**Hand-over after visit: stretch hooder for a dispatch hall**

The customer ships palletised goods that shift in transit. They want one automatic line that lays a top sheet on each load, stands a corner board on every vertical edge and pulls a stretched film hood over the lot. The hem must end under the pallet. We expect to build 12 a year.

**Loads:** 48 x 48 in (1,219 mm square), 1.2 to 2.7 m high with pallet, up to 2,000 kg. Peak rate is 120 an hour.

**Consumables, already on contract:**
- Gusseted tube film on 76 mm cores. Reels are up to 900 mm in diameter, 860 mm wide and 500 kg. The mouth of a fully stretched hood carries 2.3 kN of tension.
- Corner boards with 50 mm legs, 3 mm thick, 900, 1,450 and 2,400 mm long. They must stay put until the hood holds them.
- Top sheets 48 in square, in stacks of up to 200 kg.

**Site:**
- Pallets arrive on rollers 500 mm above the floor, up to 75 mm off line.
- The customer's outfeed turns left 3 m after our last roller. The floor beyond it is free.
- We have 20 m along the line and 7 m clear height. The hall is dry but dusty.
- Supply is 480 V, three-phase, 60 Hz, fused at 100 A, and air at 6.2 bar.

**Safety:** guarding to ISO 13857 and ISO 13855. Nothing may drop when power or air fails. Fitters need safe access to everything overhead.

**Cost:** a premium machine. Uptime matters more than price, but there is no money for waste.

**Our means:** a general machine builder's shop with cutting, forming, welding, machining and painting. Outside firms supply castings, forgings, mouldings, gears, heat treatment and catalogue components.

## Design

**What 30 seconds and a 2.7 m load demand**

At 120 loads an hour, each load gets 30 s. The tallest one tops out 3,200 mm above the floor, and 3,350 mm once the lift has raised it. The hood must be opened above that, stretched past the corners, drawn down and released below the pallet. Film tension of 2.3 kN runs along two sides from each corner, so a corner feels 2.3 × √2 = 3.25 kN.

**A ring between four columns**

A single mast carrying the stretching frame would leave the sides open, but the frame weighs about 900 kg (estimate). At 1.5 m from the mast that is 13 kN·m of tilt, so I hang the frame from four columns instead.

The columns stand 1,780 mm apart along the line and 3,120 mm across it. The width comes from the stretched position: the beam gearmotors reach 1,411 mm from the centreline and the columns start at 1,460 mm.

Four separate hoist motors could rack the frame if one stopped. One 3.7 kW motor therefore drives both sides through a line shaft and two 1:1 bevel gearboxes. Two gear couplings absorb the error of the welded deck.

Four 147 kg counterweights leave about 3 kN out of balance, against 5.6 kN at the chains. The safety brake gives 800 N·m / 0.08 m = 10 kN, against 8.8 kN for the frame without counterweights. On one key, that torque would press 40 kN on a 3 x 44 mm flank, or 303 MPa. Two keys in line halve it to 152 MPa, against a yield of at least 305 MPa for C45.

**Stretching the mouth**

Four diagonal slides would need four synchronised drives. I use two cross beams, each carrying two fingers, and let chain loops move opposite slides together. Three motors then do the work:
- Across the line: 4 × 2.3 = 9.2 kN needed, 11.2 kN available.
- Along it, per beam: 4.6 kN needed, 6.4 kN available.

Each finger travels 450 mm along both axes and ends 750 mm from both centrelines, which puts its face 110 mm outside the load's sides.

The fingers are polished 304 bar, 60 mm thick and 300 mm high, so film slides off cleanly. With the pull at the tip, the arm plate takes 3.25 kN × 300 mm = 975 N·m. Its net section at the screw hole is 73 x 20 mm, which gives 200 MPa. S235 would have almost no margin, so the arm is S355. That covers a single pull. At 120 an hour fatigue governs, and a drilled plate doesn't endure 200 MPa for millions of cycles, so the arm must be thicker. By how much, and whether the finger's single M16 screw bears the same moment, has to be worked out. Two rail carriages 145 mm apart share the twisting moment.

A powered wheel at each finger gathers the film and pays it out during descent.

**Getting the hem under the pallet**

At the bottom, the finger tips stand at 606 mm. A pallet on the rollers sits at 500 mm, so it must rise. A 63 mm hydraulic ram at 80 bar gives 24.9 kN against 19.6 kN of load, and lifts the pallet's underside to 650 mm. The hem is released 44 mm below it. Four column guides keep an off-centre load level.

**Film from the floor, not the deck**

A reel on the deck would shorten the film path. Lifting it over the railing takes 5,913 + 900 = 6,813 mm, leaving 187 mm under the roof for hook and hoist. The reel therefore stands on the floor beyond the outfeed, under a gantry with a 1,000 kg hoist, and a bridge carries the film up.

A centre drive would have to change speed as the reel shrinks. A driven drum under the reel keeps the film speed constant. A dancer stores film between starts and stops.

On the deck, a 160 mm rubber-covered roller feeds film at 0.98 m/s. Suction boxes open the tube's end, and the fingers rise into it, about 95 mm past the boxes' lower ends. Once enough film is gathered, the jaw holds the web above and below the knife while two impulse bands seal the hood's top.

**Boards that wait for the hood**

Each corner has a swinging arm with a sliding boom. With its board, the load's corner is 1,184 mm from the pivot and the clamp's radius is 800 mm, so the boom extends 384 of its 500 mm. With the boom back I estimate the inertia at under 10 kg·m². Reaching 90°/s in 0.3 s needs about 52 N·m, and the servo gives 170 N·m.

Carousels offer all three board lengths. A fifth carousel lies within reach of the front left arm.

The clamps end at 1,073 mm, low enough for the hood to reach a 900 mm board while the arms still hold it. With 30 mm kept between the finger arms and the clamps, it covers only about the top 110 mm of that board.

**Sheets laid at the load's own height**

A fixed overhead shuttle would need a pick stroke covering all load heights. Mine rides on the lifting magazine, so 700 mm is enough. Magazine and sheets weigh about 850 kg (estimate). Less two counterweights, that leaves 5.4 kN for a 7 kN drive with its own second brake.

**Made twelve times a year**

Twelve machines don't repay moulds or casting patterns. Frames are sawn tube and laser-cut plate, welded and painted. Cable trays and most covers are folded sheet. The stretch frame's rail seats start as 15 mm bar and are milled to 12 mm after welding, because weld distortion would bind the carriages. Bearing shims bring the shafts into line.

Motors, rails, servos, cylinders and conveyor rollers are catalogue items. Against the dust, the slewing rings and the bearings of the conveyor and idler rollers are sealed, and the rail carriages have wipers.

**Cables, assembly and access**

Energy chains feed the stretch frame, magazine, shuttle and booms. Arm cables and hoses pass through the servos' 28 mm bores. Two bridges cover the main run of floor cables where people cross it; the branches to the carousels and gates lie open. People can trip on them there, so they need floor ducts as well; how these pass the pedestals' feet and cross other cables has to be worked out.

Conveyors and lift go in first, then arms and carousels, columns and mast. The finished stretch frame is lowered in before the deck closes the top. Film bridge, hoist drive and film head follow, then guards and cabling.

Fitters reach the drives on the deck by a ladder with an interlocked gate and work on a railed deck.

**Check against the brief**

- **Load size and mass:** met by calculation. With a 2.7 m load, the fingers' lowest screws clear its top by 220 mm as they stretch, or by 70 mm once it is raised.
- **Hem under the pallet:** met in geometry, by 44 mm. Release is to be tested.
- **120 an hour:** to be tested. Hoist travel takes 11.2 s, finger travel 4.6 s, pressing and feeding film 3.9 s, sealing and cutting 2.5 s (assumed) and clearing the arms 3.5 s. That is 25.7 s before starts and stops. Loads must wait clear of the lowered frame, which ends 1,240 mm from the centre. From 1,850 mm away they would just touch it, so they need a larger gap, still to be set. Even from there, at 204 mm/s, the load change takes 9.1 s. The lift then needs 1.7 s at 19 l/min, and the booms set the boards in 0.8 s at 500 mm/s. Together that is 11.6 s, against 11.0 s of finger travel, film and sealing, which all happen above the load. The cycle is therefore at least 26.3 s.
- **Sustained rate:** a cartridge holds 30 boards, or 15 minutes at peak if all loads are one height. Refilling means entering the cell, which stops it. This is the main limit on uptime. The carousels need locked hatches in fence and gates, screened from the arms, and for such a run a second cartridge with the same boards, so that one can be refilled while the arm draws from the other. A carousel must stand while its hatch is open; the layout has to be worked out.
- **Consumables:** all sizes fit. The reel stand is 1,010 mm wide inside for 860 mm reels, the magazine leaves 1,255 mm for 1,219 mm sheets, and the cartridges take boards up to 2,400 mm. Board grip on the shortest load is to be tested.
- **Arrival off line:** met; the entry guides take 85 mm.
- **Space:** met, at 17.8 m long and 6.25 m high. The film bridge's legs stand 4.3 m past the last roller, clear of the outfeed's turn. At the sheet station the load overhangs our first conveyor by about 145 mm, so the next one must wait upstream.
- **Supply:** met, at an estimated 86 A. Air cylinders are sized for 6.2 bar.
- **Power or air failure:** missed for light goods. Frame and magazine each have two brakes, the lift has a load-holding valve and the sheet pick has a rod lock. But without air the suction cups drop their sheet and the clamps can let go of a board. Nothing catches a broken chain. Springs must shut the clamps, and the cups need check valves and a vacuum reserve, to be tested. Frame and magazine need catches for a broken chain, and solid bars on the columns for them to grip: the counterweights run 2 mm behind the columns' 6 mm walls, which a catch could dent.
- **ISO 13857:** missed in at least three places. A slot above 180 mm at the floor admits a body, so fence and gates end 150 mm above it. Boards turn about 50 mm behind the side gate, where 50 mm mesh would need 850 mm and a 1.96 m gate could be reached over. Folded sheet therefore closes the gates, and they and the fence are 2.7 m high, which is enough at any distance. The lowered shuttle beam comes within about 660 mm of the magazine's gate, so that one has the fence's fine mesh. The reel turns about 260 mm behind its door, in a guard 2.5 m high. But an arm still reaches under the gates, and under the fence beside the carousels, to the cartridges, 480 mm up. Through slots of 115 to 175 mm beside three latch posts and the side gate's hinge post, it reaches boards as near as about 300 mm. Between each gate and its latch post, a slot of 25 mm or more lies about 500 mm from boards, where 850 mm is required. All these need closing strips; how these clear the castors and floor cables has to be worked out.
- **ISO 13855:** to be tested. The outfeed curtain stands 902 mm from the last roller, which allows at most 0.56 s to stop at 1.6 m/s, before any allowance for beam spacing.
- **Overhead access:** missed in part. Ladder, deck and railing serve what stands on the deck. The suction boxes and their cylinders hang under it, the magazine's drive is 4.4 m up on its mast, the film bridge's outer roller is at 4.5 m and the reel hoist hangs about 3 m up, all without a platform. All four need railed platforms with ladders, the one at the mast behind an interlocked gate. The one under the suction boxes must be removable, is laid in on the columns with the frame lowered, and must keep the frame's hoist off while it is there; how fitters lay it in safely has to be worked out.
- **Dust:** to be tested; no chain runs in a sealed case.
- **Cost:** not costed; bought parts and shop hours have to be priced before release.

I haven't yet drawn the changes that are still needed into the model that follows. Finger arms, catches, clamps, cups, closing strips at fence and gates, board hatches, floor ducts and platforms all hold up its release.

design.py (build123d, millimetres) builds the pieces and their assembly, and ends with product, the parts list, where each made piece names the folder of its shop programs. Part 1 of 8:

FILE: design.py
"""Automatic pallet stretch hooder with corner board applicator and top sheet dispenser.

The origin lies on the floor under the middle of the tower; pallets travel along +x.
"""
import functools
import math

from build123d import *


X, Y, Z = Vector(1, 0, 0), Vector(0, 1, 0), Vector(0, 0, 1)


# ================================================================ stock

def box(w, h, wall):
    return {"type": "box", "w": w, "h": h, "wall": wall, "r": 2 * wall}


def heavy_box(w, h):
    """Hot-finished, with a wall that takes an M8 thread."""
    return {"type": "box", "w": w, "h": h, "wall": HEAVY_WALL, "r": 1.5 * HEAVY_WALL}


def pipe(d, wall):
    return {"type": "tube", "d": d, "wall": wall}


def rod(d):
    return {"type": "round", "d": d}


def flat(w, h):
    return {"type": "rect", "w": w, "h": h}


def angle(w, h, wall):
    return {"type": "angle", "w": w, "h": h, "wall": wall}


def channel(w, h, wall):
    return {"type": "channel", "w": w, "h": h, "wall": wall}


def grid(xs, ys):
    return [(x, y) for x in xs for y in ys]


def four(x, y):
    return grid((-x, x), (-y, y))


def row(count, pitch):
    """Evenly spaced about 0."""
    return [(k - (count - 1) / 2) * pitch for k in range(count)]


def ring(radius, count, first=0):
    turns = [math.radians(first + 360 * k / count) for k in range(count)]
    return [(radius * math.cos(t), radius * math.sin(t)) for t in turns]


def slope(run, rise):
    return math.degrees(math.atan2(rise, run))


TUBE_40, TUBE_50, TUBE_60 = box(40, 40, 3), box(50, 50, 3), box(60, 60, 3)
TUBE_80, TUBE_100, HEAVY_WALL = box(80, 80, 5), box(100, 100, 4), 8
LIGHT_40, LIGHT_50, LIGHT_60 = box(40, 40, 2), box(50, 50, 2), box(60, 60, 2)  # fence, cart and platforms
CLEAR = {5: 5.5, 6: 6.6, 8: 9, 10: 11, 12: 13.5, 16: 17.5, 24: 26}
PITCH = {5: 0.8, 6: 1, 8: 1.25, 10: 1.5, 12: 1.75, 14: 2, 16: 2, 18: 1, 24: 3}
KEYS = {20: (6, 6, 3.5, 2.8), 30: (8, 7, 4, 3.3), 40: (12, 8, 5, 3.3), 50: (14, 9, 5.5, 3.8)}  # DIN 6885: width, height, depth in shaft and hub
KEY_LENGTH, KEY_PITCH = {20: 36, 30: 36, 40: 56, 50: 36}, 70  # the 40 mm shafts carry the torque of a safety brake, in whose hub two keys stand in line
SET_SCREW = 12

STEEL, S355, C45 = "mild steel S235", "structural steel S355", "steel C45"
STAINLESS, ALUMINIUM, ACETAL, IRON = "stainless steel 304", "aluminium 6061-T6", "acetal (POM)", "cast iron"
GREY, WHITE, YELLOW = "#c4c6c2 paint", "#e2e2dc paint", "#efcb12 paint"
BLACK, BLUE, SLATE = "#1d1d1f paint", "#2d5288 paint", "#5d6672 paint"
ZINC, DARK, EARTH = "zinc steel", "blackened steel", "#8fae3a plastic"

# ================================================================ sizes

# Tower
COLUMN = box(200, 200, 6)
COLUMN_X, COLUMN_Y, COLUMN_HALF = 890, 1560, 100
FOOT_T, POST_FOOT_T, CAP_W, CAP_T = 20, 8, 56, 12
PORTAL_GAP = 2 * (COLUMN_X - COLUMN_HALF)
BRACE_LOW, BRACE_RISE = 2030, 2450
DECK_X, DECK_Y, DECK_UNDER, DECK_FRAME_H, DECK_T = 1800, 2440, 4740, 100, 6
DECK_FRAME_Z = DECK_UNDER + DECK_FRAME_H / 2
DECK = DECK_UNDER + DECK_FRAME_H + DECK_T
JOIST_LENGTH, HEAD_JOIST_Y, DECK_SEAM_Y, FILM_SLOT = 2 * DECK_X - 100, 790, 778, 150
BEAM_Z, PAD_T, PAD_HOLES = DECK_UNDER - 100, 20, four(50, 45)
CHANNEL_X, LUG_X, LUG_Y = COLUMN_X + COLUMN_HALF + PAD_T, 1050, HEAD_JOIST_Y + 30 + CAP_W / 2
DECK_BOLT_Y = DECK_Y - 25  # the deck is screwed to the outriggers
HAND_HOLE, HAND_HOLE_Z, COVER_T, COVER_HOLES = 120, 1030, 4, [(-80, 0), (80, 0)]  # at the chain anchor of a lowered counterweight

# Railing, ladder, trays and risers
RAILING_H, MID_RAIL_H, RAIL_FOOT_Z = 1067, 530, DECK_FRAME_Z - DECK
BRIDGE_RAIL_H = MID_RAIL_H + 50  # the knee rail passes over the low chords of the film bridge
RAIL_FOOT_T, RAIL_FOOT_HOLES = 12, four(45, 27)
RAIL_OUT = RAIL_FOOT_T + 20
FRONT_POSTS, REAR_POSTS = (-1720, 0, 1720), (-1720, -1240, -480, 0, 1720)
LEFT_POSTS, RIGHT_POSTS = (-2330, -240, 240, 2330), (-2320, -860, 860, 2320)
FRONT_BAY, LEFT_BAY, RIGHT_BAY, SHORT_BAY = 1720, 2090, 1460, 480
LADDER_X, LADDER_Y, LADDER_W, RUNG_PITCH, RUNGS = -860, 2560, 500, 300, 16
LADDER_STILES, LADDER_OPENING = (LADDER_X - LADDER_W / 2, LADDER_X + LADDER_W / 2), REAR_POSTS[2] - REAR_POSTS[1]
TRAY_W, TRAY_H, TRAY_LENGTH, TRAY_Z = 170, 160, 1870, 4500
TRAY_X, TRAY_Y = -1845, -2345
TRAY_STARTS = (TRAY_X - TRAY_W / 2, TRAY_Y + TRAY_W / 2)  # of the front and of the left run
HANGER_W, HANGER_T, HANGER_HOLE, HANGER_SCREWS = 50, 5, (25, -65), (12, 38)
FRONT_HANGERS = (-1680, -820, TRAY_STARTS[0] + TRAY_LENGTH - HANGER_W / 2, 1250, 1650)
LEFT_HANGERS = (-2255, -1200, TRAY_STARTS[1] + TRAY_LENGTH - HANGER_W / 2, 1200)
TRAY_SCREWS = [[x - start + HANGER_SCREWS[1] for x in xs] + [xs[2] - start + HANGER_SCREWS[0]]  # one at each hanger, two at the joint
               for xs, start in zip((FRONT_HANGERS, LEFT_HANGERS), TRAY_STARTS)]
RISER_W, RISER_D = 240, 80
LEFT_RISER, LEFT_RISER_TOP = (-2480, -1560), 4750
RISER_TIE = TRAY_X - TRAY_W / 2 - LEFT_RISER[0] + 60
RIGHT_RISER, RIGHT_RISER_TOP = (1050, -2300), 4470
DECK_BOX_W, DECK_BOX_D, DECK_BOX_H, DECK_BOX_Y, MOUNT_T, MOUNT_Z = 690, 260, 700, -1920, 6, 16
CABLE_HOLE, ENTRY_Z, ENTRIES, HOSE_X, DECK_VALVES_Y = (110, COLUMN_Y + 150), 320, row(5, 110), 760, -400  # ways for cables and hoses
DOOR_HOLES = grid((60, DECK_BOX_H - 66), (-DECK_BOX_W / 2 + 30, DECK_BOX_W / 2 - 30))
STRIP_PITCH = DOOR_HOLES[2][0] - DOOR_HOLES[0][0]
BOX_DEVICES = {"transformer": (150, -170), "sealer": (150, 150), "supply": (480, -220), "io": (480, 20), "terminals": (480, 220), "fuses": (610, 220)}  # height, across
DEVICE = {"transformer": (180, 200, 170), "sealer": (170, 90, 150), "supply": (130, 70, 125), "io": (110, 240, 80), "terminals": (60, 120, 50), "fuses": (80, 54, 70),
          "valves": (200, 80, 70), "frame box": (400, 110, 90), "buttons": (150, 70, 60), "switch": (130, 40, 45), "lamp": (50, 50, 20), "wall box": (420, 500, 200)}

# Catalogue drives: flange, hole offset, screw, pilot, gearbox behind and before the shaft, its width and height, motor, shaft
LARGE = dict(flange=300, holes=130, screw=12, pilot=130, back=130, nose=230, width=220, height=220, d=210, length=620, shaft=40)
HOIST_MOTOR = dict(LARGE, nose=160, length=400)
MEDIUM = dict(flange=190, holes=80, screw=10, pilot=110, back=68, nose=100, width=136, height=140, d=156, length=300, shaft=30)
STRETCH_MOTOR, BEAM_MOTOR = dict(MEDIUM, d=196, length=400), dict(MEDIUM, d=178, length=380, across=-Z)  # a beam motor has its terminal box on top, clear of the columns
SMALL = dict(flange=150, holes=64, screw=8, pilot=60, back=52, nose=80, width=100, height=120, d=138, length=240, shaft=20)
FEED_MOTOR = dict(SMALL, shaft=30)
INLINE = dict(flange=140, holes=55, screw=10, pilot=80)
FLANGE_T, MOTOR_PLATE_T, SPROCKET_Z = 12, 10, -48
LARGE_CYLINDER = dict(w=100, h=48, l=160, rod=16, guide=37, holes=grid((-20, -130), (-19, 19)), screw=6, plate=12, taps=(12, 36))
SMALL_CYLINDER = dict(w=60, h=30, l=60, rod=8, guide=22, holes=grid((-30,), (-11, 11)), screw=5, plate=8, taps=(8, 22))
RAIL_H, GUIDE_H, RAIL_SEAT, BLOCK_HOLES = 29, 55, 17, four(36, 25)  # size 35 profile rail
BLOCK_HALF, SWITCH_OVERRUN, BUFFER_H = 69, 14, 50  # a limit switch stands just beyond the end of a carriage's travel
SWITCH_REACH, SHUTTLE_SWITCH_REACH = 100, 30
PILLOW_H, PILLOW_HOLES, FLANGE_HOLES = 49, (-68.5, 68.5), [(0, -58.5), (0, 58.5)]  # UCP208 and UCFL206
ROTARY_H, ROTARY_TABLE, ROTARY_HOLES, TABLE_HOLES = 56, 68, [(-40, 0), (40, 0)], [(0, -18), (0, 18)]
RODLESS_H, RODLESS_HOLES = 70, [(0, -18), (0, 18)]
RING_H, RING_OUTER_HOLES, RING_INNER_HOLES = 35, ring(122.5, 4), ring(85, 6, 30)
LIFT_R, SLIDE_R = 80, 46  # pitch radii of the 26 and 15 tooth sprockets
SHORT_BOSS, LONG_BOSS = 22, 54

# Hoist
SHAFT_Y, STOOL_H, STOOL_L, SHIM_T = COLUMN_Y - LIFT_R, 120, 200, 2
SHAFT_H = STOOL_H + SHIM_T + PILLOW_H
SHAFT_Z = DECK + SHAFT_H
LINE_X, PILLOW_X, ADAPTER = -1250, 750, 160  # motor and safety brake are spigoted into the adapter flanges of the two gearboxes
HOIST_MOTOR_Y, HOIST_BRAKE_Y = -SHAFT_Y - ADAPTER, SHAFT_Y + ADAPTER
GEARBOX_H, GEARBOX_HOLES = SHAFT_H - PAD_T, four(108, 108)
CROSS_SHAFT = (LINE_X + 45, COLUMN_X + 50)
BRAKE_D, BRAKE_H, BRAKE_HUB = 280, 110, 140
LINE_SHAFT = (HOIST_MOTOR_Y - 270, HOIST_BRAKE_Y + BRAKE_HUB + 10)
LINE_JOINT = 1200  # between two gear couplings the line shaft floats, and takes up the error of the welded deck
GUARD_FEET = 135
WEIGHT_Z, WEIGHT_H, WEIGHT_GUIDE_T, GUIDE_WASHER_T = 315, 650, 15, 4
SWITCH_GAP = 4  # M18 inductive switches sense 8
SWITCH_LEVELS = ((-60, 190), (-100, 80))  # from the ends of the travel: overtravel and slow-down below, home and overtravel above

# Stretch frame
FRAME_Z, FRAME_H, HOIST_RANGE = 3750, 150, (-3150, 210)
SIDE_BEAM_Y, END_BEAM_X = SHAFT_Y - LIFT_R, 1200
END_BEAM_HALF, END_BEAM_INNER, FRAME_DEVICE_X = SIDE_BEAM_Y - 30, END_BEAM_X - 40, 420
GUIDE_ROLLER, ROLLER_POST_X, ROLLER_POST_H, ROLLER_LEVELS = 120, COLUMN_X + COLUMN_HALF + 60, 368, (80, 300)
FINGER, STRETCH, BLOCK_OFFSET, BLOCK_PITCH = 300, 450, (150, 380), 145  # two carriages to a slide take the film's moment
BEAM_Y, BEAM_HALF = FINGER + BLOCK_OFFSET[1], 1165
SADDLE_STOCK, SADDLE_T, CROSS_BEAM_H, ARM_T = 25, 20, 140, 20
SEAT_STOCK, SEAT_T = flat(50, 15), 12  # rail seats and saddles are milled after welding
SADDLE_Z = FRAME_Z - SEAT_T - GUIDE_H - SADDLE_T
CROSS_BEAM_Z = SADDLE_Z - CROSS_BEAM_H / 2
ARM_Z = SADDLE_Z - CROSS_BEAM_H - SEAT_T - GUIDE_H
END_RAIL, END_SEAT, END_RAIL_HOLES = 2440, 2370, row(30, 80)
BEAM_RAIL, BEAM_RAIL_HOLES = 2000, row(25, 80)
LINK_HALF, LINK_SHIM = 12, 8  # with its shim, a link keeps the lug 20 from the middle of a chain that is 30 wide
LUG_OFF = LINK_HALF + LINK_SHIM
SPROCKET_X, STRETCH_SHAFT_Y, STRETCH_SHAFT_HALF = 1080, 1270, END_BEAM_INNER - PAD_T - 2
BEAM_CHAIN, BEAM_MOTOR_Y = 68, 110  # from the cross beam's middle
GATHER_CYLINDER_S, WHEEL_S, WHEEL_Z, GATHER_STROKE = 300, 185, 130, 95  # along the diagonal; the wheel meets the finger 5 before its cylinder ends
GATHER_FACE, GATHER_T = 70, 8  # the drive stands off, clear of the gathered film
FINGER_D, FINGER_H = 60, 300

# Film head and opener
HEAD_Y, HEAD_T, HEAD_FOOT_X = 750, 12, (-250, 250)
FEED_Z, FEED_D, FEED_FACE, FEED_SHAFT = 5380, 160, 960, (-920, 830)
FEED_TUBE_HALF = HEAD_Y - 15  # its discs stand close to the bearings, where the shaft hardly bends
PINCH_D, NIP = 60, 1  # the pinch rollers press 1 into the rubber sleeve
PINCH = [(x, FEED_Z + z) for first in (25, -25) for x, z in ring((FEED_D + PINCH_D) / 2 - NIP, 1, first)]
ROLLER_HALF, PINCH_BAR_X, PINCH_STROKE, PINCH_CHEEK_T = 590, 165, 95, 8  # air presses the pinch rollers on, 5 before its cylinders end, and lifts them off for threading
PINCH_CYLINDER_X, PINCH_BAR_HOLES = PINCH_BAR_X + 25 + 14 + PINCH_STROKE, (-13, 13)
PINCH_BEAM = (PINCH_CYLINDER_X + 80, FEED_Z - 34)
GUIDE_IDLER = (150, 5560)
FUNNEL_LOW, FUNNEL_LEAN, FUNNEL_W, FUNNEL_LENGTH = (20, 5110), 15, 160, 900
AIR_PIPE = (FUNNEL_LOW[0] + 80 * math.sin(math.radians(FUNNEL_LEAN)) + 14.5 * math.cos(math.radians(FUNNEL_LEAN)),
            FUNNEL_LOW[1] + 80 * math.cos(math.radians(FUNNEL_LEAN)) - 14.5 * math.sin(math.radians(FUNNEL_LEAN)))
SEAL_Z, SEAL_X, JAW_X, JAW_STROKE, JAW_CYLINDERS, HEATER_HOLES = 4980, -50, 105, 95, (-300, 300), (-520, 520)  # the bands meet 5 before the cylinders end
LIP_T, LIP_BACK = 3, JAW_X + 50  # two lips on the jaw hold the film above and below the blade, which runs between them
JAW_CYLINDER_X = LIP_BACK + LIP_T + 14
JAW_BEAM_X, JAW_BEAM_Z = JAW_CYLINDER_X + 80, SEAL_Z - 34
KNIFE_X, KNIFE_LENGTH, KNIFE_STROKE = -60, 1490, 1300
FILM_CLAMP_X, FILM_CLAMP_Z, FILM_CLAMP_HOLES, SPONGE_T = -59, 5098, (-18, 18), 10
UPPER_LIP, LOWER_LIP = FILM_CLAMP_X + 30 + SPONGE_T - 3 + JAW_STROKE, (JAW_STROKE - 15, 5064)  # the upper one sinks 3 into the sponge
OPENER_X, OPENER_LENGTH, OPENER_STROKE = 316, 600, 400
OPENER_BAR_X = OPENER_X + OPENER_STROKE / 2
OPENER_BAR_TOP, SUCTION_Y, SUCTION_HOSE_Z, SHELF_Z = DECK_UNDER - RODLESS_H, 360, 4470, 4380
SUCTION_Z, PRE_STRETCH = 3870, (55, 60)  # at the top of the hoist the fingers stand 96 inside the boxes, and the gather wheels 11 under them
SUCTION_X, FLAP_Y = OPENER_BAR_X - 70, SUCTION_Y + 125
FLAP_FACE, FLAP_H, FLAP_SWING = 40.1, 190, 180  # shut, a flap pinches the film on its box; open, it lies behind the box

# Conveyors and load lift, for a 48 in pallet
CONVEYORS, ROLLERS = [1600 * k for k in range(-3, 2)], row(8, 198)  # 38 links of chain from roller to roller
ROLLER_D, ROLLER_Z, CONVEYOR_HALF, CONVEYOR_LENGTH = 90, 455, 670, 1590
CHANNEL_LOW, CHANNEL_TOP, CHANNEL_T = 330, 510, 5
CHANNEL_FLANGE, FLANGE_SCREW = 34, 22  # the fingers come down 14 outside the flanges
END_FRAME_X, END_FRAME_HOLES = 760, grid((690, 720), (370,))
CHAIN_ROWS, CONVEYOR_MOTOR, CONVEYOR_TIP = (11 - CONVEYOR_HALF, 31 - CONVEYOR_HALF), (590, 250), 36
LOAD_HALF, BOARD_T = 610, 3
GUIDE_Y, GUARD_T, GUARD_TAPER = LOAD_HALF + 15, 8, (60, 15)  # the chain guards guide the pallet
MOUTH_X, ENTRY_POST = CONVEYORS[0] - CONVEYOR_LENGTH / 2 - 5, (-150, 125)  # each entry guide stands on two legs like those of the pedestals
EYE_X, EYE_Z = 198, 374
LIFT_X, LIFT_Y, LIFT_BAR_Z, LIFT_STROKE, LIFT_FOOT_HOLES, FLOOR_VALVES = 400, 280, 400, 170, four(50, 85), -300
LIFT_H, LIFT_HEAD_HOLES, POWER_PACK = LIFT_BAR_Z - PAD_T - FOOT_T, [(0, -50), (0, 50)], (2050, 1100)
CABLE_LANES, CABLE_BRIDGE, CABLE_BRIDGES, FLOOR_DUCT = (-1250, -890), 2000, (-3700, 0), 1600  # bridges lie where one walks

# Carousels and placing arms
CAROUSELS = [(-1300, -3150, 52), (1300, -3150, 41), (-2560, -2430, 95)]
CAROUSELS += [(-2560, 2430, -41), (1300, 3150, -95)]  # rear pair, clear of the ladder
STAND_TURN, STAND_H, STAND_LEG, DRIVE_PLATE_T = -23, 780, 225, 20
TURNTABLE_Z, TURNTABLE_T = STAND_H + DRIVE_PLATE_T + RING_H, 25
POLE_D, POLE_TOP, SPOKE_LEVELS = 76, 3110, (1100, 3010)
CARTRIDGE = [(0, 0), (53, 0), (53, 150)]
CARTRIDGE_R, CARTRIDGE_Z, CARTRIDGE_H, BOARD_Z, STACK_R = 390, 480, 2600, 650, 560
PIVOT, PEDESTAL_H, PEDESTAL_LEG, PEDESTAL_FOOT_T = 1450, 500, 110, 12  # low, so that the hood grips the boards of a 1 m load before the clamps let go
BED_Z = PEDESTAL_H + DRIVE_PLATE_T + RING_H
AXIS_HOLES, AXIS_H, CARRIAGE_R, CARRIAGE_HOLES, BOOM_STROKE = four(340, 58), 95, -250, four(60, 42), 500
SERVO_D, SERVO_L, SERVO_SHAFT, SERVO_BORE, AXIS_RISE = 130, 210, 50, 28, 40  # cables and hoses come up the hollow shaft, and out under the linear axis
WRIST_R, HEEL, CLAMP_H, CLAMP_STROKE = 740, 60, 200, 15
CLAMP_CYLINDER = (37, -36, (CLAMP_H - SMALL_CYLINDER["h"]) / 2)  # the jaw shuts to 47 on a 50 leg
CLAMP_WINDOW, BRUSH_LEVELS, GUIDE_LEVELS = (875, 1075), (730, 1150, 1800), (665, 1230, 1880)  # below and above the wrist and its clamp, which follow the stack in
BOARD_LENGTHS = (900, 1450, 2400)  # one to each cartridge: the carousel offers the one that suits the load

# Top sheet dispenser
MAST_X, MAST_Y, MAST_HALF, MAST_TOP = -4150, -2780, 1250, 4200
MAST_SHAFT_Z = MAST_TOP + PAD_T + SHAFT_H
MAST_MOTOR_Y, MAST_PILLOW_Y = -MAST_HALF - 125, MAST_HALF - 145
OUTER_PILLOW_Y, MAST_BRAKE_Y = MAST_HALF + 145, MAST_HALF + 235  # each sprocket runs between two bearings
MAST_SHAFT_END = MAST_MOTOR_Y - 270
MAST_DUCT_D, MAST_DUCT_Z, MAST_DUCT_H = 200, 2920, 1270
DUCT_SCREWS = [(x + along, 78) for x in (40, MAST_DUCT_H - 40 - STRIP_PITCH) for along in (0, STRIP_PITCH)]
MAGAZINE_Z, MAGAZINE_H, MAGAZINE_RANGE = 2870, 150, (-2260, 60)
MAGAZINE_TOP = MAGAZINE_Z + MAGAZINE_H + 4
MAGAZINE_TIP, MAGAZINE_BACK, CHEEK_Y, CHEEK_T = -1610, -340, 1108, 16
SHUTTLE_BEAM_X, SHUTTLE_BEAM_Z, SHUTTLE_BEAM = -4320, 3945, (-4280, 480)  # it rides on the magazine's cheeks, so the sheet is laid at the load's height
CHEEK_LOW, CHEEK_TOP, MAST_BUFFER_Y = 2760, SHUTTLE_BEAM_Z - 75, MAST_HALF - COLUMN_HALF - 28
MAST_LEVELS = (CHEEK_LOW + 70, CHEEK_TOP - 70)
MAST_ROLLER, MAST_ROLLERS, MAST_PADS, MAST_LUG_Z, MAST_LUG_H = 80, grid((-140, 140), MAST_LEVELS), grid((0,), MAST_LEVELS), 3050, 40
MAST_SWITCHES, SEPARATORS = grid((-60, 60), (3400,)), (-920, 250)
MAGAZINE_BOX_X, MAGAZINE_BOX_Z = -160, 3400  # a terminal box like the frame's, upright on the inside of the near cheek
SHEET_GUIDE_W, SHEET_GUIDE_H = 170, 620
SHEET_GUIDE_TIP = [(SHEET_GUIDE_H + 40, 30), (SHEET_GUIDE_H + 40, SHEET_GUIDE_W - 38), (SHEET_GUIDE_H, SHEET_GUIDE_W - 8)]  # height, and distance from the free edge
SHUTTLE_RAIL_Y, SHUTTLE_RAIL, SHUTTLE_RAIL_HOLES = -1840, 4120, row(52, 80)
SHUTTLE_FACE = SHUTTLE_BEAM_X - 50 - GUIDE_H
SHUTTLE_Y, SHUTTLE_RANGE, SHUTTLE_CHAIN_Z, SHUTTLE_SPROCKETS = -3690, (-130, 3570), 4080, (-4180, 370)
SHUTTLE_BLOCKS, SENSOR_ARM_Y = (0, 240), 450  # the arm stands between two carriages; a laser at the beam's end measures the load before its sheet is laid
SHUTTLE_GUARDS, SHUTTLE_GUARD, SHUTTLE_GUARD_HOLES = (-3950, -2490, -1030), 1458, (150, 1300)
PICK_X, PICK_Y, PICK_STROKE, PICK_Z, CUPS, PICK_HOLES = -5130, SHUTTLE_Y + SHUTTLE_BLOCKS[1] / 2, 700, MAGAZINE_TOP + 68, four(400, 200), four(42, 42)
CUP_FRAME_T, PICK_FLANGE_Z, SHUTTLE_VALVES_X = 12, SHUTTLE_BEAM_Z - 38, -4750

# Guards
POST_TOP, FENCE_TOP, KICK_Z, KICK_H, MESH_H = 2740, 2700, 150, 390, 2150  # too high to reach over, and too low for a body to pass under (ISO 13857)
FENCE_RAILS, GATE_SHEET = (1934, FENCE_TOP - 26), (FENCE_TOP - KICK_Z) / 3
FINE_MESH = (22, 100, 2.5)  # pitch of the upright and of the level wires, wire: safe at 120 (ISO 13857)
FENCE_LEFT, FENCE_RIGHT, FENCE_Y, FENCE_BOLTS = -5965, -3905, -4950, (650, 1250, 1850)
SHORT_PANEL, RETURN_PANEL, WIDE_PANEL, LONG_PANEL = 590, 760, 1030, 2030
FENCE_W = LONG_PANEL - 50
INFEED_X, OUTFEED_X, MOUTH_Y, CURTAIN_Y = FENCE_LEFT - SHORT_PANEL, 3240, 950, 825
MAST_FENCE, SPLAY, KINK = (-3780, -4290), 11, 54  # from two posts on one foot, the left side splays away from the magazine
DOOR_AXIS, DOOR_Y, DOOR_START, DOOR_GAPS, JAMB = (-39, -10), 22, -42, 80, angle(65, 50, 8)  # from the hinge post of the magazine's gate and of the reel's door
DOOR_SWINGS, DOOR_HINGES, JAMB_Z = (157, 96), (300, 1400), 600
FENCE_RUN = SHORT_PANEL + RETURN_PANEL + WIDE_PANEL
GATE_Y, GATE_MIDDLE, GATE_SIDE, HINGE_LEVELS = 4090, 600, 820, (700, 1700)
GATE_OUT = GATE_SIDE * math.cos(math.radians(45))
SIDE_GATE, GATE_SWINGS = (-3191, -2732, -75), (125, 125, 139, 139, 30)  # each opens as far as the fence beside it; the side gate leaves a way of 950
CASTOR_H, LATCH_POST_TOP = 130, FENCE_TOP
BUTTON_LEVELS, SWITCH_Z, SIDE_SWITCH_Z = (1330, 1600), 900, 700

# Film bridge, reel stand, gantry, platforms
BRIDGE_Y, BRIDGE_HEAD_X, BRIDGE_END_X, BRIDGE_HEAD_TOP, BRIDGE_END_TOP = 800, 1740, 6680, 6250, 4600
BRIDGE_RUN = BRIDGE_END_X - BRIDGE_HEAD_X - 100
TOP_CHORD, LOW_CHORD = (6190, 4540), (5370, 4140)  # heights at the head and at the end
HEAD_IDLER_Z, END_IDLER_Z, END_TIE_X = 6150, 4500, BRIDGE_END_X - 20  # the film rises on the far side of the ties
SPLICE_Z, SPLICE_T, SPLICE_HOLES = 4000, 12, four(25, 80)  # the bridge is screwed to the deck and to its legs
REEL_X, REEL_Z, REEL_D, REEL_W, REEL_STAND_Y = 7600, 700, 900, 860, 505
REEL_SLOT, REEL_MOUTH, MANDREL_HALF = 42, 200, 620
DRUM_D, DRUM_HOLES = 160, [(-30, 0), (30, 0)]  # the reel rests on a driven drum, and sinks in its slots as it empties
DRUM_Z = REEL_Z - (REEL_D + DRUM_D) / 2
REEL_GUARD_L, PAN_T = 1560, 1.5  # a sheet guard with an interlocked door shuts in reel, drum and dancer
REEL_GUARD_Y = (REEL_GUARD_L + DOOR_GAPS) / 2
REEL_DOOR_X = BRIDGE_END_X + 50 + REEL_GUARD_L + 25
DANCER_Z, DANCER_ARM, DANCER_SWING, DANCER_HALF, DANCER_CAM_Y = 850, 380, 55, BRIDGE_Y - 50 - PAD_T, BRIDGE_Y - 170
DANCER_STOP = (30, (40 + 30 * math.sin(math.radians(DANCER_SWING))) / math.cos(math.radians(DANCER_SWING)))
GANTRY_X, GANTRY_Y, GANTRY_TOP, TROLLEY_X = (6900, 10550), 900, 3600, 9750
LONG_KNEE, SHORT_KNEE = (1000, 950), (450, 650)
MONORAIL_Z = GANTRY_TOP - 150 - 120
TABLE_L, TABLE_W, TABLE_H, TABLE_T = 1500, 1150, 640, 4
TABLES = [(5050 + TABLE_L * k, -2405) for k in range(4)] + [(5050 + TABLE_L * k, -2405 - TABLE_W) for k in (1, 3)]
PLATFORM_POSTS, PLATFORM_RAIL_Y = [4360 + RIGHT_BAY * k for k in range(5)], -1860
STAIRS, STAIR_W = [(10350, -2560, 0), (4250, -2400, 180), (8900, -1400, 0)], 720
STAIR_RISE, STAIR_GOING, TREAD_X, TREAD_T = (TABLE_H + TABLE_T) / 3, 300, 30, 3  # three equal steps down from the platform
HOOP_D, HOOP_WALL, HOOP_H, HOOP_RUN, HOOP_SLOPE, HOOP_BEND = 42, 3, 1720, 560, 35, 105
CART, CART_L, CART_W, CART_H = (4230, -3800, -11), 1470, 950, 1120
BARRIER_X, BARRIER_Y, BARRIER_LENGTH, BARRIER_H = -6175, -3760, 2000, 830


# ================================================================ features

PIECES, FEATURES = {}, []


def entered(make, name, entry):
    """Enters a piece in the parts list. Its features stay with it, for the shop."""
    @functools.cache
    def build():
        FEATURES.clear()
        part = make()
        build.features = list(FEATURES)
        threads = [f["thread"] for f in FEATURES if "thread" in f]
        PIECES[name] = {**entry, "threads": threads} if threads and "bought" in entry else entry
        return part
    build.name, build.entry = name, entry
    return build


def title(make):
    return make.__name__[5:].replace("_", " ").capitalize()


def made(finish, material=STEEL):
    return lambda make: entered(make, title(make), {"folder": make.__name__[5:], "material": material, "finish": finish})


def bought(what, finish, material=STEEL, **more):
    return lambda make: entered(make, title(make), {"bought": what, "material": material, "finish": finish, **more})


def top(z=0):
    return Plane((0, 0, z), X, Z)


def bottom(z=0):
    return Plane((0, 0, z), X, -Z)


def near(y):
    return Plane((0, y, 0), X, -Y)


def far(y):
    return Plane((0, y, 0), X, Y)


def end(x, way=1):
    return Plane((x, 0, 0), Y * way, X * way)


def stock(section, length, start=0, stop=0):
    """A length of stock along x from 0. start, stop: the cuts lean by so many degrees, toward +x at the top."""
    kind, w, h, wall = (section.get(k) for k in ("type", "w", "h", "wall"))
    with BuildSketch() as outline:
        if kind == "box":
            RectangleRounded(w, h, section["r"])
            RectangleRounded(w - 2 * wall, h - 2 * wall, section["r"] - wall, mode=Mode.SUBTRACT)
        elif kind == "rect":
            Rectangle(w, h)
        elif kind == "angle":
            Polygon((0, 0), (w, 0), (w, wall), (wall, wall), (wall, h), (0, h), align=None)
        elif kind == "channel":
            Rectangle(w, h, align=(Align.CENTER, Align.MIN))
            with Locations((0, wall)):
                Rectangle(w - 2 * wall, h, align=(Align.CENTER, Align.MIN), mode=Mode.SUBTRACT)
        else:
            Circle(section["d"] / 2)
            if wall:
                Circle(section["d"] / 2 - wall, mode=Mode.SUBTRACT)
    spare = 200 if start or stop else 0
    extrude(Plane.YZ.offset(-spare) * outline.sketch, length + 2 * spare)
    if spare:
        for x, lean, keep in ((0, start, Keep.TOP), (length, stop, Keep.BOTTOM)):
            split(bisect_by=Plane((x, 0, 0), Y, (1, 0, -math.tan(math.radians(lean)))), keep=keep)
    FEATURES.append({"is": "stock", "section": section, "length": length, "start": start, "stop": stop})


def span(x0, x1, y0, y1):
    return [(x0, y0), (x1, y0), (x1, y1), (x0, y1)]


def rect(w, h):
    return span(-w / 2, w / 2, -h / 2, h / 2)


def prism(outline, z0, z1, r=0, plane=Plane.XY, mode=Mode.ADD):
    """An outline (corners, or a diameter) between two heights, with corners rounded by r."""
    with BuildSketch() as face:
        if isinstance(outline, list):
            Polygon(*outline, align=None)
            if r:
                fillet(face.vertices(), r)
        else:
            Circle(outline / 2)
    extrude(plane.offset(z0) * face.sketch, z1 - z0, dir=plane.z_dir, mode=mode)


def plate(outline, t, r=0):
    prism(outline, 0, t, r)
    FEATURES.append({"is": "plate", "t": t})


def rounds(d, z0, z1, points=((0, 0),), plane=Plane.XY, mode=Mode.ADD):
    with Locations(*[plane.location * Pos(*p, z0) for p in points]):
        Cylinder(d / 2, z1 - z0, align=(Align.CENTER, Align.CENTER, Align.MIN), mode=mode)


def fold(points, t, length):
    """Sheet folded about lines along x. Its underside runs through the points (y, z), with the metal to the left."""
    r = t if t <= 5 else 1.5 * t
    path = [Vector(*p) for p in points]
    lefts = [Z.cross(b - a).normalized() for a, b in zip(path, path[1:])]
    sides = list(zip([lefts[0], *lefts], [*lefts, lefts[-1]]))
    upper = [p + (m + n) * (t / (1 + m.dot(n))) for p, (m, n) in zip(path, sides)]
    with BuildSketch() as section:
        Polygon(*path, *upper[::-1], align=None)
        for p, q, (m, n) in list(zip(path, upper, sides))[1:-1]:
            outside, inside = (p, q) if m.cross(n).Z > 0 else (q, p)
            fillet(section.vertices().sort_by_distance(inside)[0], r)
            fillet(section.vertices().sort_by_distance(outside)[0], r + t)
    extrude(Plane.YZ * section.sketch, length, dir=X)
    FEATURES.append({"is": "fold", "points": points, "t": t, "r": r, "length": length})


def drill(d, points, plane, depth, **more):
    """Holes that go into the face of this plane."""
    rounds(d, -depth, 0, points, plane, Mode.SUBTRACT)
    for p in points:
        mouth, floor = (tuple(plane.from_local_coords((*p, z))) for z in (0, -depth))
        hole = {"is": "hole", "at": mouth, "along": tuple(-plane.z_dir), "d": d, "depth": depth, **more}
        if more.get("tap"):
            hole["thread"] = {"male": False, "d": d, "pitch": PITCH[d], "from": mouth, "to": floor}
        FEATURES.append(hole)


def clear(size, points, plane, depth):
    drill(CLEAR[size], points, plane, depth)


def tap(size, points, plane, depth):
    drill(size, points, plane, depth, tap=True)


def blind_tap(size, points, plane, depth):
    """A thread in a hole that is drilled three pitches deeper and ends in the drill's point."""
    core, deep = size - PITCH[size], depth + 3 * PITCH[size]
    drill(size, points, plane, depth, tap=True, drilled=deep)
    rounds(core, -deep, 0, points, plane, Mode.SUBTRACT)
    with Locations(*[plane.location * Pos(*p, -deep) for p in points]):
        Cone(0, core / 2, 0.3 * core, align=(Align.CENTER, Align.CENTER, Align.MAX), mode=Mode.SUBTRACT)


def stud(size, length):
    """The threaded stem of a bought part, below z = 0."""
    rounds(size, -length, 0)
    FEATURES.append({"is": "stud", "thread": {"male": True, "d": size, "pitch": PITCH[size], "from": (0, 0, 0), "to": (0, 0, -length)}})


def keyed_bore(d, z0, z1, play=0):
    """A bore along z with a DIN 6885 keyway toward +x, and a lead-in at z0."""
    width, _, _, depth = KEYS[d]
    rounds(d + play, z0, z1, mode=Mode.SUBTRACT)
    prism(span(0, d / 2 + depth, -width / 2, width / 2), z0, z1, mode=Mode.SUBTRACT)
    with Locations((0, 0, z0)):
        Cone((d + play) / 2 + 0.5, (d + play) / 2, 0.5, align=(Align.CENTER, Align.CENTER, Align.MIN), mode=Mode.SUBTRACT)
    FEATURES.append({"is": "keyed bore", "d": d + play, "from": z0, "to": z1, "w": width, "reach": d / 2 + depth})


def set_screw_hole(hub, bore, z):
    """M8, a quarter turn from the keyway."""
    tap(8, [(0, -z)], far(hub / 2), (hub - bore) / 2 + 1)


def key_seats(d, xs):
    """Seats for DIN 6885 A keys, on top of a shaft along x."""
    width, _, depth, _ = KEYS[d]
    with BuildSketch() as seats:
        with Locations(*[(x, 0) for x in xs]):
            SlotOverall(KEY_LENGTH[d], width)
    extrude(top(d / 2 - depth) * seats.sketch, depth, mode=Mode.SUBTRACT)
    FEATURES.append({"is": "key seats", "at": list(xs), "w": width, "floor": d / 2 - depth})


def milled_seat(xs, ys, stock_z, z):
    """A face that is milled flat after welding, right across the piece along x."""
    prism(span(*xs, *ys), z, stock_z, mode=Mode.SUBTRACT)
    FEATURES.append({"is": "seat", "x": xs, "y": ys, "from": stock_z, "to": z})


def revolved(profile):
    """A turned piece about z, from its half section (radius, z)."""
    with BuildSketch() as half:
        Polygon(*profile, align=None)
    revolve(Plane.XZ * half.sketch, Axis.Z)
    FEATURES.append({"is": "turned", "profile": profile})


def cut_length(section, length, start=0, stop=0):
    with BuildPart() as p:
        stock(section, length, start, stop)
    return p.part


def cut_plate(outline, t, r=0):
    with BuildPart() as p:
        plate(outline, t, r)
    return p.part


def cut_fold(points, t, length):
    with BuildPart() as p:
        fold(points, t, length)
    return p.part


def cut_strut(section, run, rise, first=90, last=90):
    """A sloping member, whose ends lie against faces that rise by first and last degrees."""
    leans = [(slope(run, rise) - face) % 180 - 90 for face in (first, last)]
    return cut_length(section, math.hypot(run, rise), *leans)


def cut_shaft(d, ends, seats):  # bright bar, h9
    with BuildPart() as p:
        stock(rod(d), ends[1] - ends[0])
        key_seats(d, [s - ends[0] for s in seats])
    return p.part


def key_pair(middle):
    """The places of two keys in line, in a long hub."""
    return [middle + along for along in row(2, KEY_PITCH)]


def motor_seat(motor, t, centre=(0, 0)):
    """Register and tapped holes for a motor's flange."""
    drill(motor["pilot"] + 0.4, [centre], top(t), t)
    tap(motor["screw"], [(centre[0] + x, centre[1] + y) for x, y in four(motor["holes"], motor["holes"])], top(t), t)


def lugs(device, centre=(0, 0)):
    """The two fixing holes of a bought device."""
    return [(centre[0] + way * (DEVICE[device][0] / 2 + 10), centre[1]) for way in (-1, 1)]


# ================================================================ standard parts

@functools.cache
def fastener(standard, d, length):
    """ISO4762 cap screw, ISO4017 hexagon bolt, ISO4026 set screw or ISO4032 nut. All go in with medium thread locker."""
    socket = {5: 4, 6: 5, 8: 6, 10: 8, 12: 10, 16: 14}.get(d)
    flats, high, nut = {10: (16, 6.4, 8.4), 12: (18, 7.5, 10.8), 14: (21, 8.8, 12.8), 16: (24, 10, 14.8), 24: (36, 15, 21.5)}.get(d, (0, 0, 0))

    def make():
        with BuildPart() as p:
            if standard == "ISO4032":
                prism(ring(flats / math.sqrt(3), 6), 0, nut)
                rounds(d, 0, nut, mode=Mode.SUBTRACT)
            else:
                rounds(d, -length, 0)
            if standard == "ISO4762":
                rounds({5: 8.5, 6: 10, 8: 13, 10: 16, 12: 18, 16: 24}[d], 0, d)
                prism(ring(socket / math.sqrt(3), 6), 0.45 * d, d, mode=Mode.SUBTRACT)
            elif standard == "ISO4017":
                prism(ring(flats / math.sqrt(3), 6), 0, high)
            elif standard == "ISO4026":
                prism(ring(4 / math.sqrt(3), 6), -4.7, 0, mode=Mode.SUBTRACT)
        return p.part
    size = f"M{d}x{length}" if length else f"M{d}"
    word = {"ISO4762": "Screw", "ISO4017": "Bolt", "ISO4026": "Set screw", "ISO4032": "Nut"}[standard]
    return entered(make, f"{word} {size}", {"bought": f"{standard} {size}"})


def key(d):
    with BuildPart() as p:
        with BuildSketch():
            SlotOverall(KEY_LENGTH[d] - 0.2, KEYS[d][0] - 0.04)  # width h9
        extrude(amount=KEYS[d][1])
    return p.part


@bought("parallel key DIN 6885 A 12 x 8 x 56", "steel", C45)
def make_large_key():
    return key(40)


@bought("parallel key DIN 6885 A 8 x 7 x 36", "steel", C45)
def make_small_key():
    return key(30)


def flange(motor):
    prism(rect(motor["flange"], motor["flange"]), 0, FLANGE_T, 14)
    rounds(motor["pilot"], -3, 0)
    clear(motor["screw"], four(motor["holes"], motor["holes"]), top(FLANGE_T), FLANGE_T)


def finned_motor(d, start, length, plane):
    """Ribbed stator, fan cowl over brake and encoder, and terminal box, along the plane's normal."""
    cowl = start + 0.62 * length
    with BuildSketch() as ribs:
        Circle(0.43 * d)
        with PolarLocations(0.45 * d, 16):
            Rectangle(0.09 * d, 0.035 * d)
    extrude(plane.offset(start) * ribs.sketch, cowl - start)
    rounds(d, start, start + 14, plane=plane)
    rounds(d, cowl, start + length - 12, plane=plane)
    rounds(0.8 * d, cowl, start + length, plane=plane)
    prism(span(-0.3 * d, 0.3 * d, 0.35 * d, 0.72 * d), start + 0.15 * length, start + 0.52 * length, 6, plane)


def hub_top(motor):
    return FLANGE_T + motor["height"] + 30


def motor_axis(motor):
    """Its normal runs along a gearmotor's stator, and its y toward the terminal box."""
    return Plane((0, 0, FLANGE_T + motor["height"] / 2), motor.get("across", Y), X)


def gearmotor(motor, hollow=False):
    """Helical-bevel gearmotor: flange on z = 0, output along z, motor along +x."""
    high, half = FLANGE_T + motor["height"], motor["width"] / 2
    with BuildPart() as p:
        flange(motor)
        prism([(-motor["back"], -half), (motor["nose"] - 25, -half), (motor["nose"], -0.75 * half), (motor["nose"], 0.75 * half),
               (motor["nose"] - 25, half), (-motor["back"], half)], FLANGE_T, high, 0.25 * half)
        rounds(1.5 * half, high, high + 6)
        finned_motor(motor["d"], motor["nose"], motor["length"], motor_axis(motor))
        rounds(motor["shaft"] + 20.2 * hollow + 0.2 * (not hollow), -3, high + 6 if hollow else 50, mode=Mode.SUBTRACT)
    return p.part


def hollow_output(motor):
    with BuildPart() as p:
        rounds(motor["shaft"] + 20, 0, hub_top(motor))
        keyed_bore(motor["shaft"], 0, hub_top(motor))
        set_screw_hole(motor["shaft"] + 20, motor["shaft"], hub_top(motor) - 12)
    return p.part


def solid_output(d, length, shoulder=0, inside=49.8):
    """An output shaft toward -z, with its key."""
    width, height, depth, _ = KEYS[d]
    with BuildPart() as p:
        rounds(d, -length, inside)
        if shoulder:
            rounds(d + 7, -shoulder, -3.2)
        prism(span(0, d / 2 + height - depth, -width / 2, width / 2), -length + 2, -length + 2 + KEY_LENGTH[d])
    return p.part


HOIST_DRIVE = "helical-bevel gear motor 3.7 kW 480 V, 24:1, with thermal protector, brake and encoder, hollow shaft 40"
MAST_DRIVE = "helical-bevel gear motor 3.7 kW 480 V, 30:1, with thermal protector, brake and encoder, hollow shaft 40"
STRETCH_DRIVE = "helical-bevel gear motor 2.2 kW 480 V, 50:1, with thermal protector, brake and absolute encoder, hollow shaft 30"
BEAM_DRIVE = "helical-bevel gear motor 1.5 kW 480 V, 40:1, with thermal protector, brake and absolute encoder, shaft 30"
CONVEYOR_DRIVE = "helical-bevel gear motor 0.75 kW 480 V, 40:1, with thermal protector, brake and encoder, shaft 30"
GATHER_DRIVE = "right-angle gear motor 0.37 kW 480 V, 10:1, with thermal protector, shaft 20"
FEED_DRIVE = "right-angle gear motor 0.37 kW 480 V, 15:1, with thermal protector, brake and encoder, hollow shaft 30"
SHUTTLE_DRIVE = "helical gear motor 0.75 kW 480 V, 10:1, with thermal protector, brake and absolute encoder, shaft 30"
SERVO_DRIVE = "hollow-shaft servo actuator 0.75 kW with thermal protector, brake, absolute encoder and strain wave gear 80:1, shaft 50, bore 28"


@bought(HOIST_DRIVE, SLATE, IRON, grams=78000)
def make_hoist_motor():
    return gearmotor(HOIST_MOTOR, True)


@bought(HOIST_DRIVE, "steel", C45)
def make_hoist_motor_hub():
    return hollow_output(HOIST_MOTOR)


@bought(MAST_DRIVE, BLUE, IRON, grams=96000)
def make_mast_motor():
    body, face = gearmotor(LARGE, True), FLANGE_T + LARGE["height"]
    with BuildPart() as p:
        add(body)
        with Locations((0, 0, face + 3)), PolarLocations(105, 4, 45):
            Box(60, 12, 6)  # ribs
        rounds(160, face + 6, face + 9)  # the cap over the hollow shaft, and its screws
        rounds(110, face + 9, face + 56)
        fillet(p.edges().sort_by(Axis.Z)[-1], 10)
        rounds(10, face + 9, face + 15, ring(68, 4, 45))
        rounds(90, face + 6, face + 50, mode=Mode.SUBTRACT)
        drill(10, [(0, hub_top(LARGE) - 12)], end(-55, -1), 15)  # for the set screw
    return p.part


@bought(MAST_DRIVE, "steel", C45)
def make_mast_motor_hub():
    return hollow_output(LARGE)


@bought(STRETCH_DRIVE, BLUE, IRON, grams=34000)
def make_stretch_motor():
    return gearmotor(STRETCH_MOTOR, True)


@bought(STRETCH_DRIVE, "steel", C45)
def make_stretch_motor_hub():
    return hollow_output(MEDIUM)


@bought(BEAM_DRIVE, SLATE, IRON, grams=29000)
def make_beam_motor():
    return gearmotor(BEAM_MOTOR)


@bought(BEAM_DRIVE, "steel", C45)
def make_beam_motor_shaft():
    return solid_output(30, 60)


@bought(CONVEYOR_DRIVE, BLUE, IRON, grams=23000)
def make_conveyor_motor():
    return gearmotor(MEDIUM)


@bought(CONVEYOR_DRIVE, "steel", C45)
def make_conveyor_motor_shaft():
    return solid_output(30, 60)


@bought(GATHER_DRIVE, SLATE, ALUMINIUM, grams=9000)
def make_gather_motor():
    return gearmotor(SMALL)


@bought(GATHER_DRIVE, "steel", C45)
def make_gather_motor_shaft():
    return solid_output(20, GATHER_FACE + 38)


@bought(FEED_DRIVE, BLUE, ALUMINIUM, grams=11000)
def make_feed_motor():
    return gearmotor(FEED_MOTOR, True)


@bought(FEED_DRIVE, "steel", C45)
def make_feed_motor_hub():
    return hollow_output(FEED_MOTOR)


@bought(SHUTTLE_DRIVE, SLATE, IRON, grams=16000)
def make_shuttle_motor():
    with BuildPart() as p:
        flange(INLINE)
        rounds(124, FLANGE_T, 100)
        finned_motor(136, 100, 240, Plane.XY)
        rounds(30.2, -3, 50, mode=Mode.SUBTRACT)
    return p.part


@bought(SHUTTLE_DRIVE, "steel", C45)
def make_shuttle_motor_shaft():
    return solid_output(30, 60)


@bought(SERVO_DRIVE, BLACK, grams=13000)
def make_servo():
    with BuildPart() as p:
        flange(INLINE)
        rounds(SERVO_D, FLANGE_T, SERVO_L)
        rounds(26, 40, SERVO_D / 2 + 5, [(0, -135), (0, -180)], far(0))  # power and feedback sockets
        rounds(SERVO_SHAFT + 0.2, -3, SERVO_L, mode=Mode.SUBTRACT)
    return p.part


@bought(SERVO_DRIVE, "steel", C45)
def make_servo_shaft():
    length = DRIVE_PLATE_T + RING_H + TURNTABLE_T
    shaft = solid_output(SERVO_SHAFT, length, DRIVE_PLATE_T + RING_H, SERVO_L)
    with BuildPart() as p:
        add(shaft)
        rounds(SERVO_BORE, -length, SERVO_L, mode=Mode.SUBTRACT)
    return p.part


# The frame hangs on the inner side of both cross shafts, so they turn against each other: the two gearboxes are of opposite hands
BEVEL_GEARBOX = "spiral bevel gearbox 1:1, 450 N m, hollow shafts 40, adapter flange 300 on the crown wheel's side, right- or left-handed"


def bevel_gearbox(side):
    outward = far(0) if side > 0 else near(0)
    with BuildPart() as p:
        prism(rect(250, 250), -GEARBOX_H, 14 - GEARBOX_H, 14)
        prism(rect(180, 180), 14 - GEARBOX_H, 90, 16)
        rounds(130, -100, 100, plane=far(0))
        rounds(160, 80, ADAPTER - 15, plane=outward)  # cover of the crown wheel, and neck of the adapter
        prism(rect(LARGE["flange"], LARGE["flange"]), ADAPTER - 15, ADAPTER, 14, outward)
        rounds(130, 0, 100, plane=end(0))
        rounds(60.2, -100, ADAPTER, plane=outward, mode=Mode.SUBTRACT)
        rounds(60.2, 0, 100, plane=end(0), mode=Mode.SUBTRACT)
        drill(LARGE["pilot"] + 0.04, [(0, 0)], outward.offset(ADAPTER), 4)
        tap(LARGE["screw"], four(LARGE["holes"], LARGE["holes"]), outward.offset(ADAPTER), 15)
        clear(12, GEARBOX_HOLES, top(14 - GEARBOX_H), 14)
    return p.part


def bevel_hub(start, bore_start):
    with BuildPart() as p:
        rounds(60, start, 128)
        keyed_bore(40, bore_start, 128)
        set_screw_hole(60, 40, 116)
    return p.part


@bought(BEVEL_GEARBOX, SLATE, IRON, grams=43000)
def make_bevel_gearbox():
    return bevel_gearbox(-1)

@bought(BEVEL_GEARBOX, "steel", C45)
def make_bevel_input():
    return bevel_hub(-104, -104)


@bought(BEVEL_GEARBOX, "steel", C45)
def make_bevel_output():
    return bevel_hub(30.2, 40)


@bought(BEVEL_GEARBOX, SLATE, IRON, grams=43000)
def make_reverse_gearbox():
    return bevel_gearbox(1)


SAFETY_BRAKE = "spring-applied safety brake 800 N m, 24 V, with release switch, flange 300 and keyed hub 40"


@bought(SAFETY_BRAKE, SLATE, IRON, grams=42000)
def make_safety_brake():  # on the sprockets' side of the gearmotor: it holds the carriage with that one released or drawn
    with BuildPart() as p:
        flange(LARGE)
        rounds(BRAKE_D, FLANGE_T, BRAKE_H)
        rounds(60.2, -3, BRAKE_H, mode=Mode.SUBTRACT)
    return p.part


@bought(SAFETY_BRAKE, "steel", C45)
def make_safety_brake_hub():
    with BuildPart() as p:
        rounds(60, 0, BRAKE_HUB)
        keyed_bore(40, 0, BRAKE_HUB)
        set_screw_hole(60, 40, BRAKE_HUB - 12)
    return p.part


@bought("curved-tooth gear coupling 1000 N m, keyed bores 40, for 1 degree of misalignment", DARK, C45)
def make_gear_coupling():
    with BuildPart() as p:
        revolved([(0, -60), (35, -60), (35, -24), (56, -24), (56, 24), (35, 24), (35, 60), (0, 60)])
        keyed_bore(40, -60, 60)
        set_screw_hole(70, 40, -35)
        set_screw_hole(70, 40, 35)
    return p.part


@bought("pillow block bearing UCP208", SLATE, IRON)
def make_pillow_block():
    with BuildPart() as p:
        rounds(2 * PILLOW_H - 2, -20, 20)
        prism(span(-PILLOW_H, 18 - PILLOW_H, -92, 92), -27, 27, 3)
        prism(span(-PILLOW_H, 0, -44, 44), -18, 18)
        rounds(56.2, -27, 27, mode=Mode.SUBTRACT)
        drill(17, [(y, 0) for y in PILLOW_HOLES], end(18 - PILLOW_H), 18)
    return p.part


@bought("pillow block bearing UCP208", "steel", "bearing steel 100Cr6")
def make_pillow_block_ring():
    with BuildPart() as p:
        rounds(56, -19, 42)
        rounds(40, -19, 42, mode=Mode.SUBTRACT)
        set_screw_hole(56, 40, 34)
    return p.part


@bought("flange bearing UCFL206", SLATE, IRON)
def make_flange_bearing():
    with BuildPart() as p:
        prism([(-16, -74), (16, -74), (42, 0), (16, 74), (-16, 74), (-42, 0)], 0, 13, 10)
        rounds(76, 13, 29)
        rounds(44.2, 0, 29, mode=Mode.SUBTRACT)
        drill(16, FLANGE_HOLES, top(13), 13)
    return p.part


@bought("flange bearing UCFL206", "steel", "bearing steel 100Cr6")
def make_flange_bearing_ring():
    with BuildPart() as p:
        rounds(44, 1, 44)
        rounds(30, 1, 44, mode=Mode.SUBTRACT)
        set_screw_hole(44, 30, 37)
    return p.part


@bought("sealed four-point slewing ring bearing 140 x 280", DARK, "alloy steel 42CrMo4")
def make_slewing_ring():
    with BuildPart() as p:
        revolved([(103, 0), (140, 0), (140, 30), (103, 30), (103, 22), (108, 17), (103, 12)])
        clear(12, RING_OUTER_HOLES, top(30), 30)
        drill(20, RING_OUTER_HOLES, top(30), 13)
    return p.part


@bought("sealed four-point slewing ring bearing 140 x 280", "steel", "alloy steel 42CrMo4")
def make_slewing_ring_inner():
    with BuildPart() as p:
        revolved([(70, 3), (102.9, 3), (102.9, 12.05), (107.85, 17), (102.9, 21.95), (102.9, RING_H), (70, RING_H)])
        tap(10, RING_INNER_HOLES, top(RING_H), RING_H - 3)
    return p.part


def teeth(count, pitch, z0=0, z1=12, plane=Plane.XY):
    """A roller chain wheel."""
    radius = pitch / 2 / math.sin(math.pi / count)
    with BuildSketch() as wheel:
        Circle(radius + 0.18 * pitch)
        with PolarLocations(radius + 0.06 * pitch, count):
            Circle(0.38 * pitch, mode=Mode.SUBTRACT)
    extrude(plane.offset(z0) * wheel.sketch, z1 - z0)


def sprocket(count, pitch, bore, hub):
    with BuildPart() as p:
        teeth(count, pitch)
        rounds(hub, 12, 36)
        keyed_bore(bore, 0, 36)
        set_screw_hole(hub, bore, 24)
    return p.part


@bought("sprocket ANSI 60, 26 teeth, keyed bore 40", DARK, C45)
def make_lift_sprocket():
    return sprocket(26, 19.05, 40, 76)


@bought("sprocket ANSI 60, 15 teeth, keyed bore 30", DARK, C45)
def make_slide_sprocket():
    return sprocket(15, 19.05, 30, 58)


@bought("sprocket ANSI 50, 13 teeth, keyed bore 30", DARK, C45)
def make_conveyor_sprocket():
    return sprocket(13, 15.875, 30, 52)


@bought("idler sprocket ANSI 60, 15 teeth, on a sealed ball bearing, bore 16", DARK, C45)
def make_idler_sprocket():
    with BuildPart() as p:
        teeth(15, 19.05)
        rounds(16.2, 0, 12, mode=Mode.SUBTRACT)
    return p.part


@bought("adjustable chain anchor bolt M16 for ANSI 60, with lock nut", ZINC, C45)
def make_chain_anchor():
    with BuildPart() as p:
        stud(16, 35)
        rounds(34, 0, 8)
        prism(rect(24, 24), 8, 55, 3)
        rounds(6, -12, 12, [(0, -44)], far(0), Mode.SUBTRACT)
    return p.part


@bought("chain tensioning link for ANSI 60, tapped M10", ZINC, C45)
def make_chain_link():
    with BuildPart() as p:
        prism(rect(64, 20), 0, 2 * LINK_HALF, 8)
        tap(10, [(0, 0)], bottom(), 2 * LINK_HALF)
    return p.part


def guide_roller(d, size, stem, neck):
    with BuildPart() as p:
        stud(size, stem)
        prism(neck, 0, 50)
        revolved([(0, 50), (d / 2 - 3, 50), (d / 2 - 0.1, 53), (d / 2 - 0.1, 77), (d / 2 - 3, 80), (0, 80)])
    return p.part


@bought("polyurethane guide roller 120 x 30 on ball bearings, with stud M16, 3 eccentric", "#d8c79a plastic", grams=1400)
def make_frame_roller():  # turned by its hexagon until it meets the column, then locked by its nut
    return guide_roller(GUIDE_ROLLER, 16, 80, ring(16, 6))


@bought("steel track roller 80 x 30 on needle bearings, with eccentric collar 56 and stud M24", "steel", "bearing steel 100Cr6", grams=2200)
def make_mast_roller():
    return guide_roller(MAST_ROLLER, 24, CHEEK_T + 26, 56)


@bought("rubber buffer 50 x 50 with stud M12", "black rubber", grams=200)
def make_buffer():
    with BuildPart() as p:
        stud(12, 12)
        revolved([(0, 0), (25, 0), (25, 30), (16, BUFFER_H), (0, BUFFER_H)])
    return p.part


RAIL_SECTION = [(-17, 0), (17, 0), (17, 13), (13, 18), (17, 23), (17, RAIL_H), (-17, RAIL_H), (-17, 23), (-13, 18), (-17, 13)]
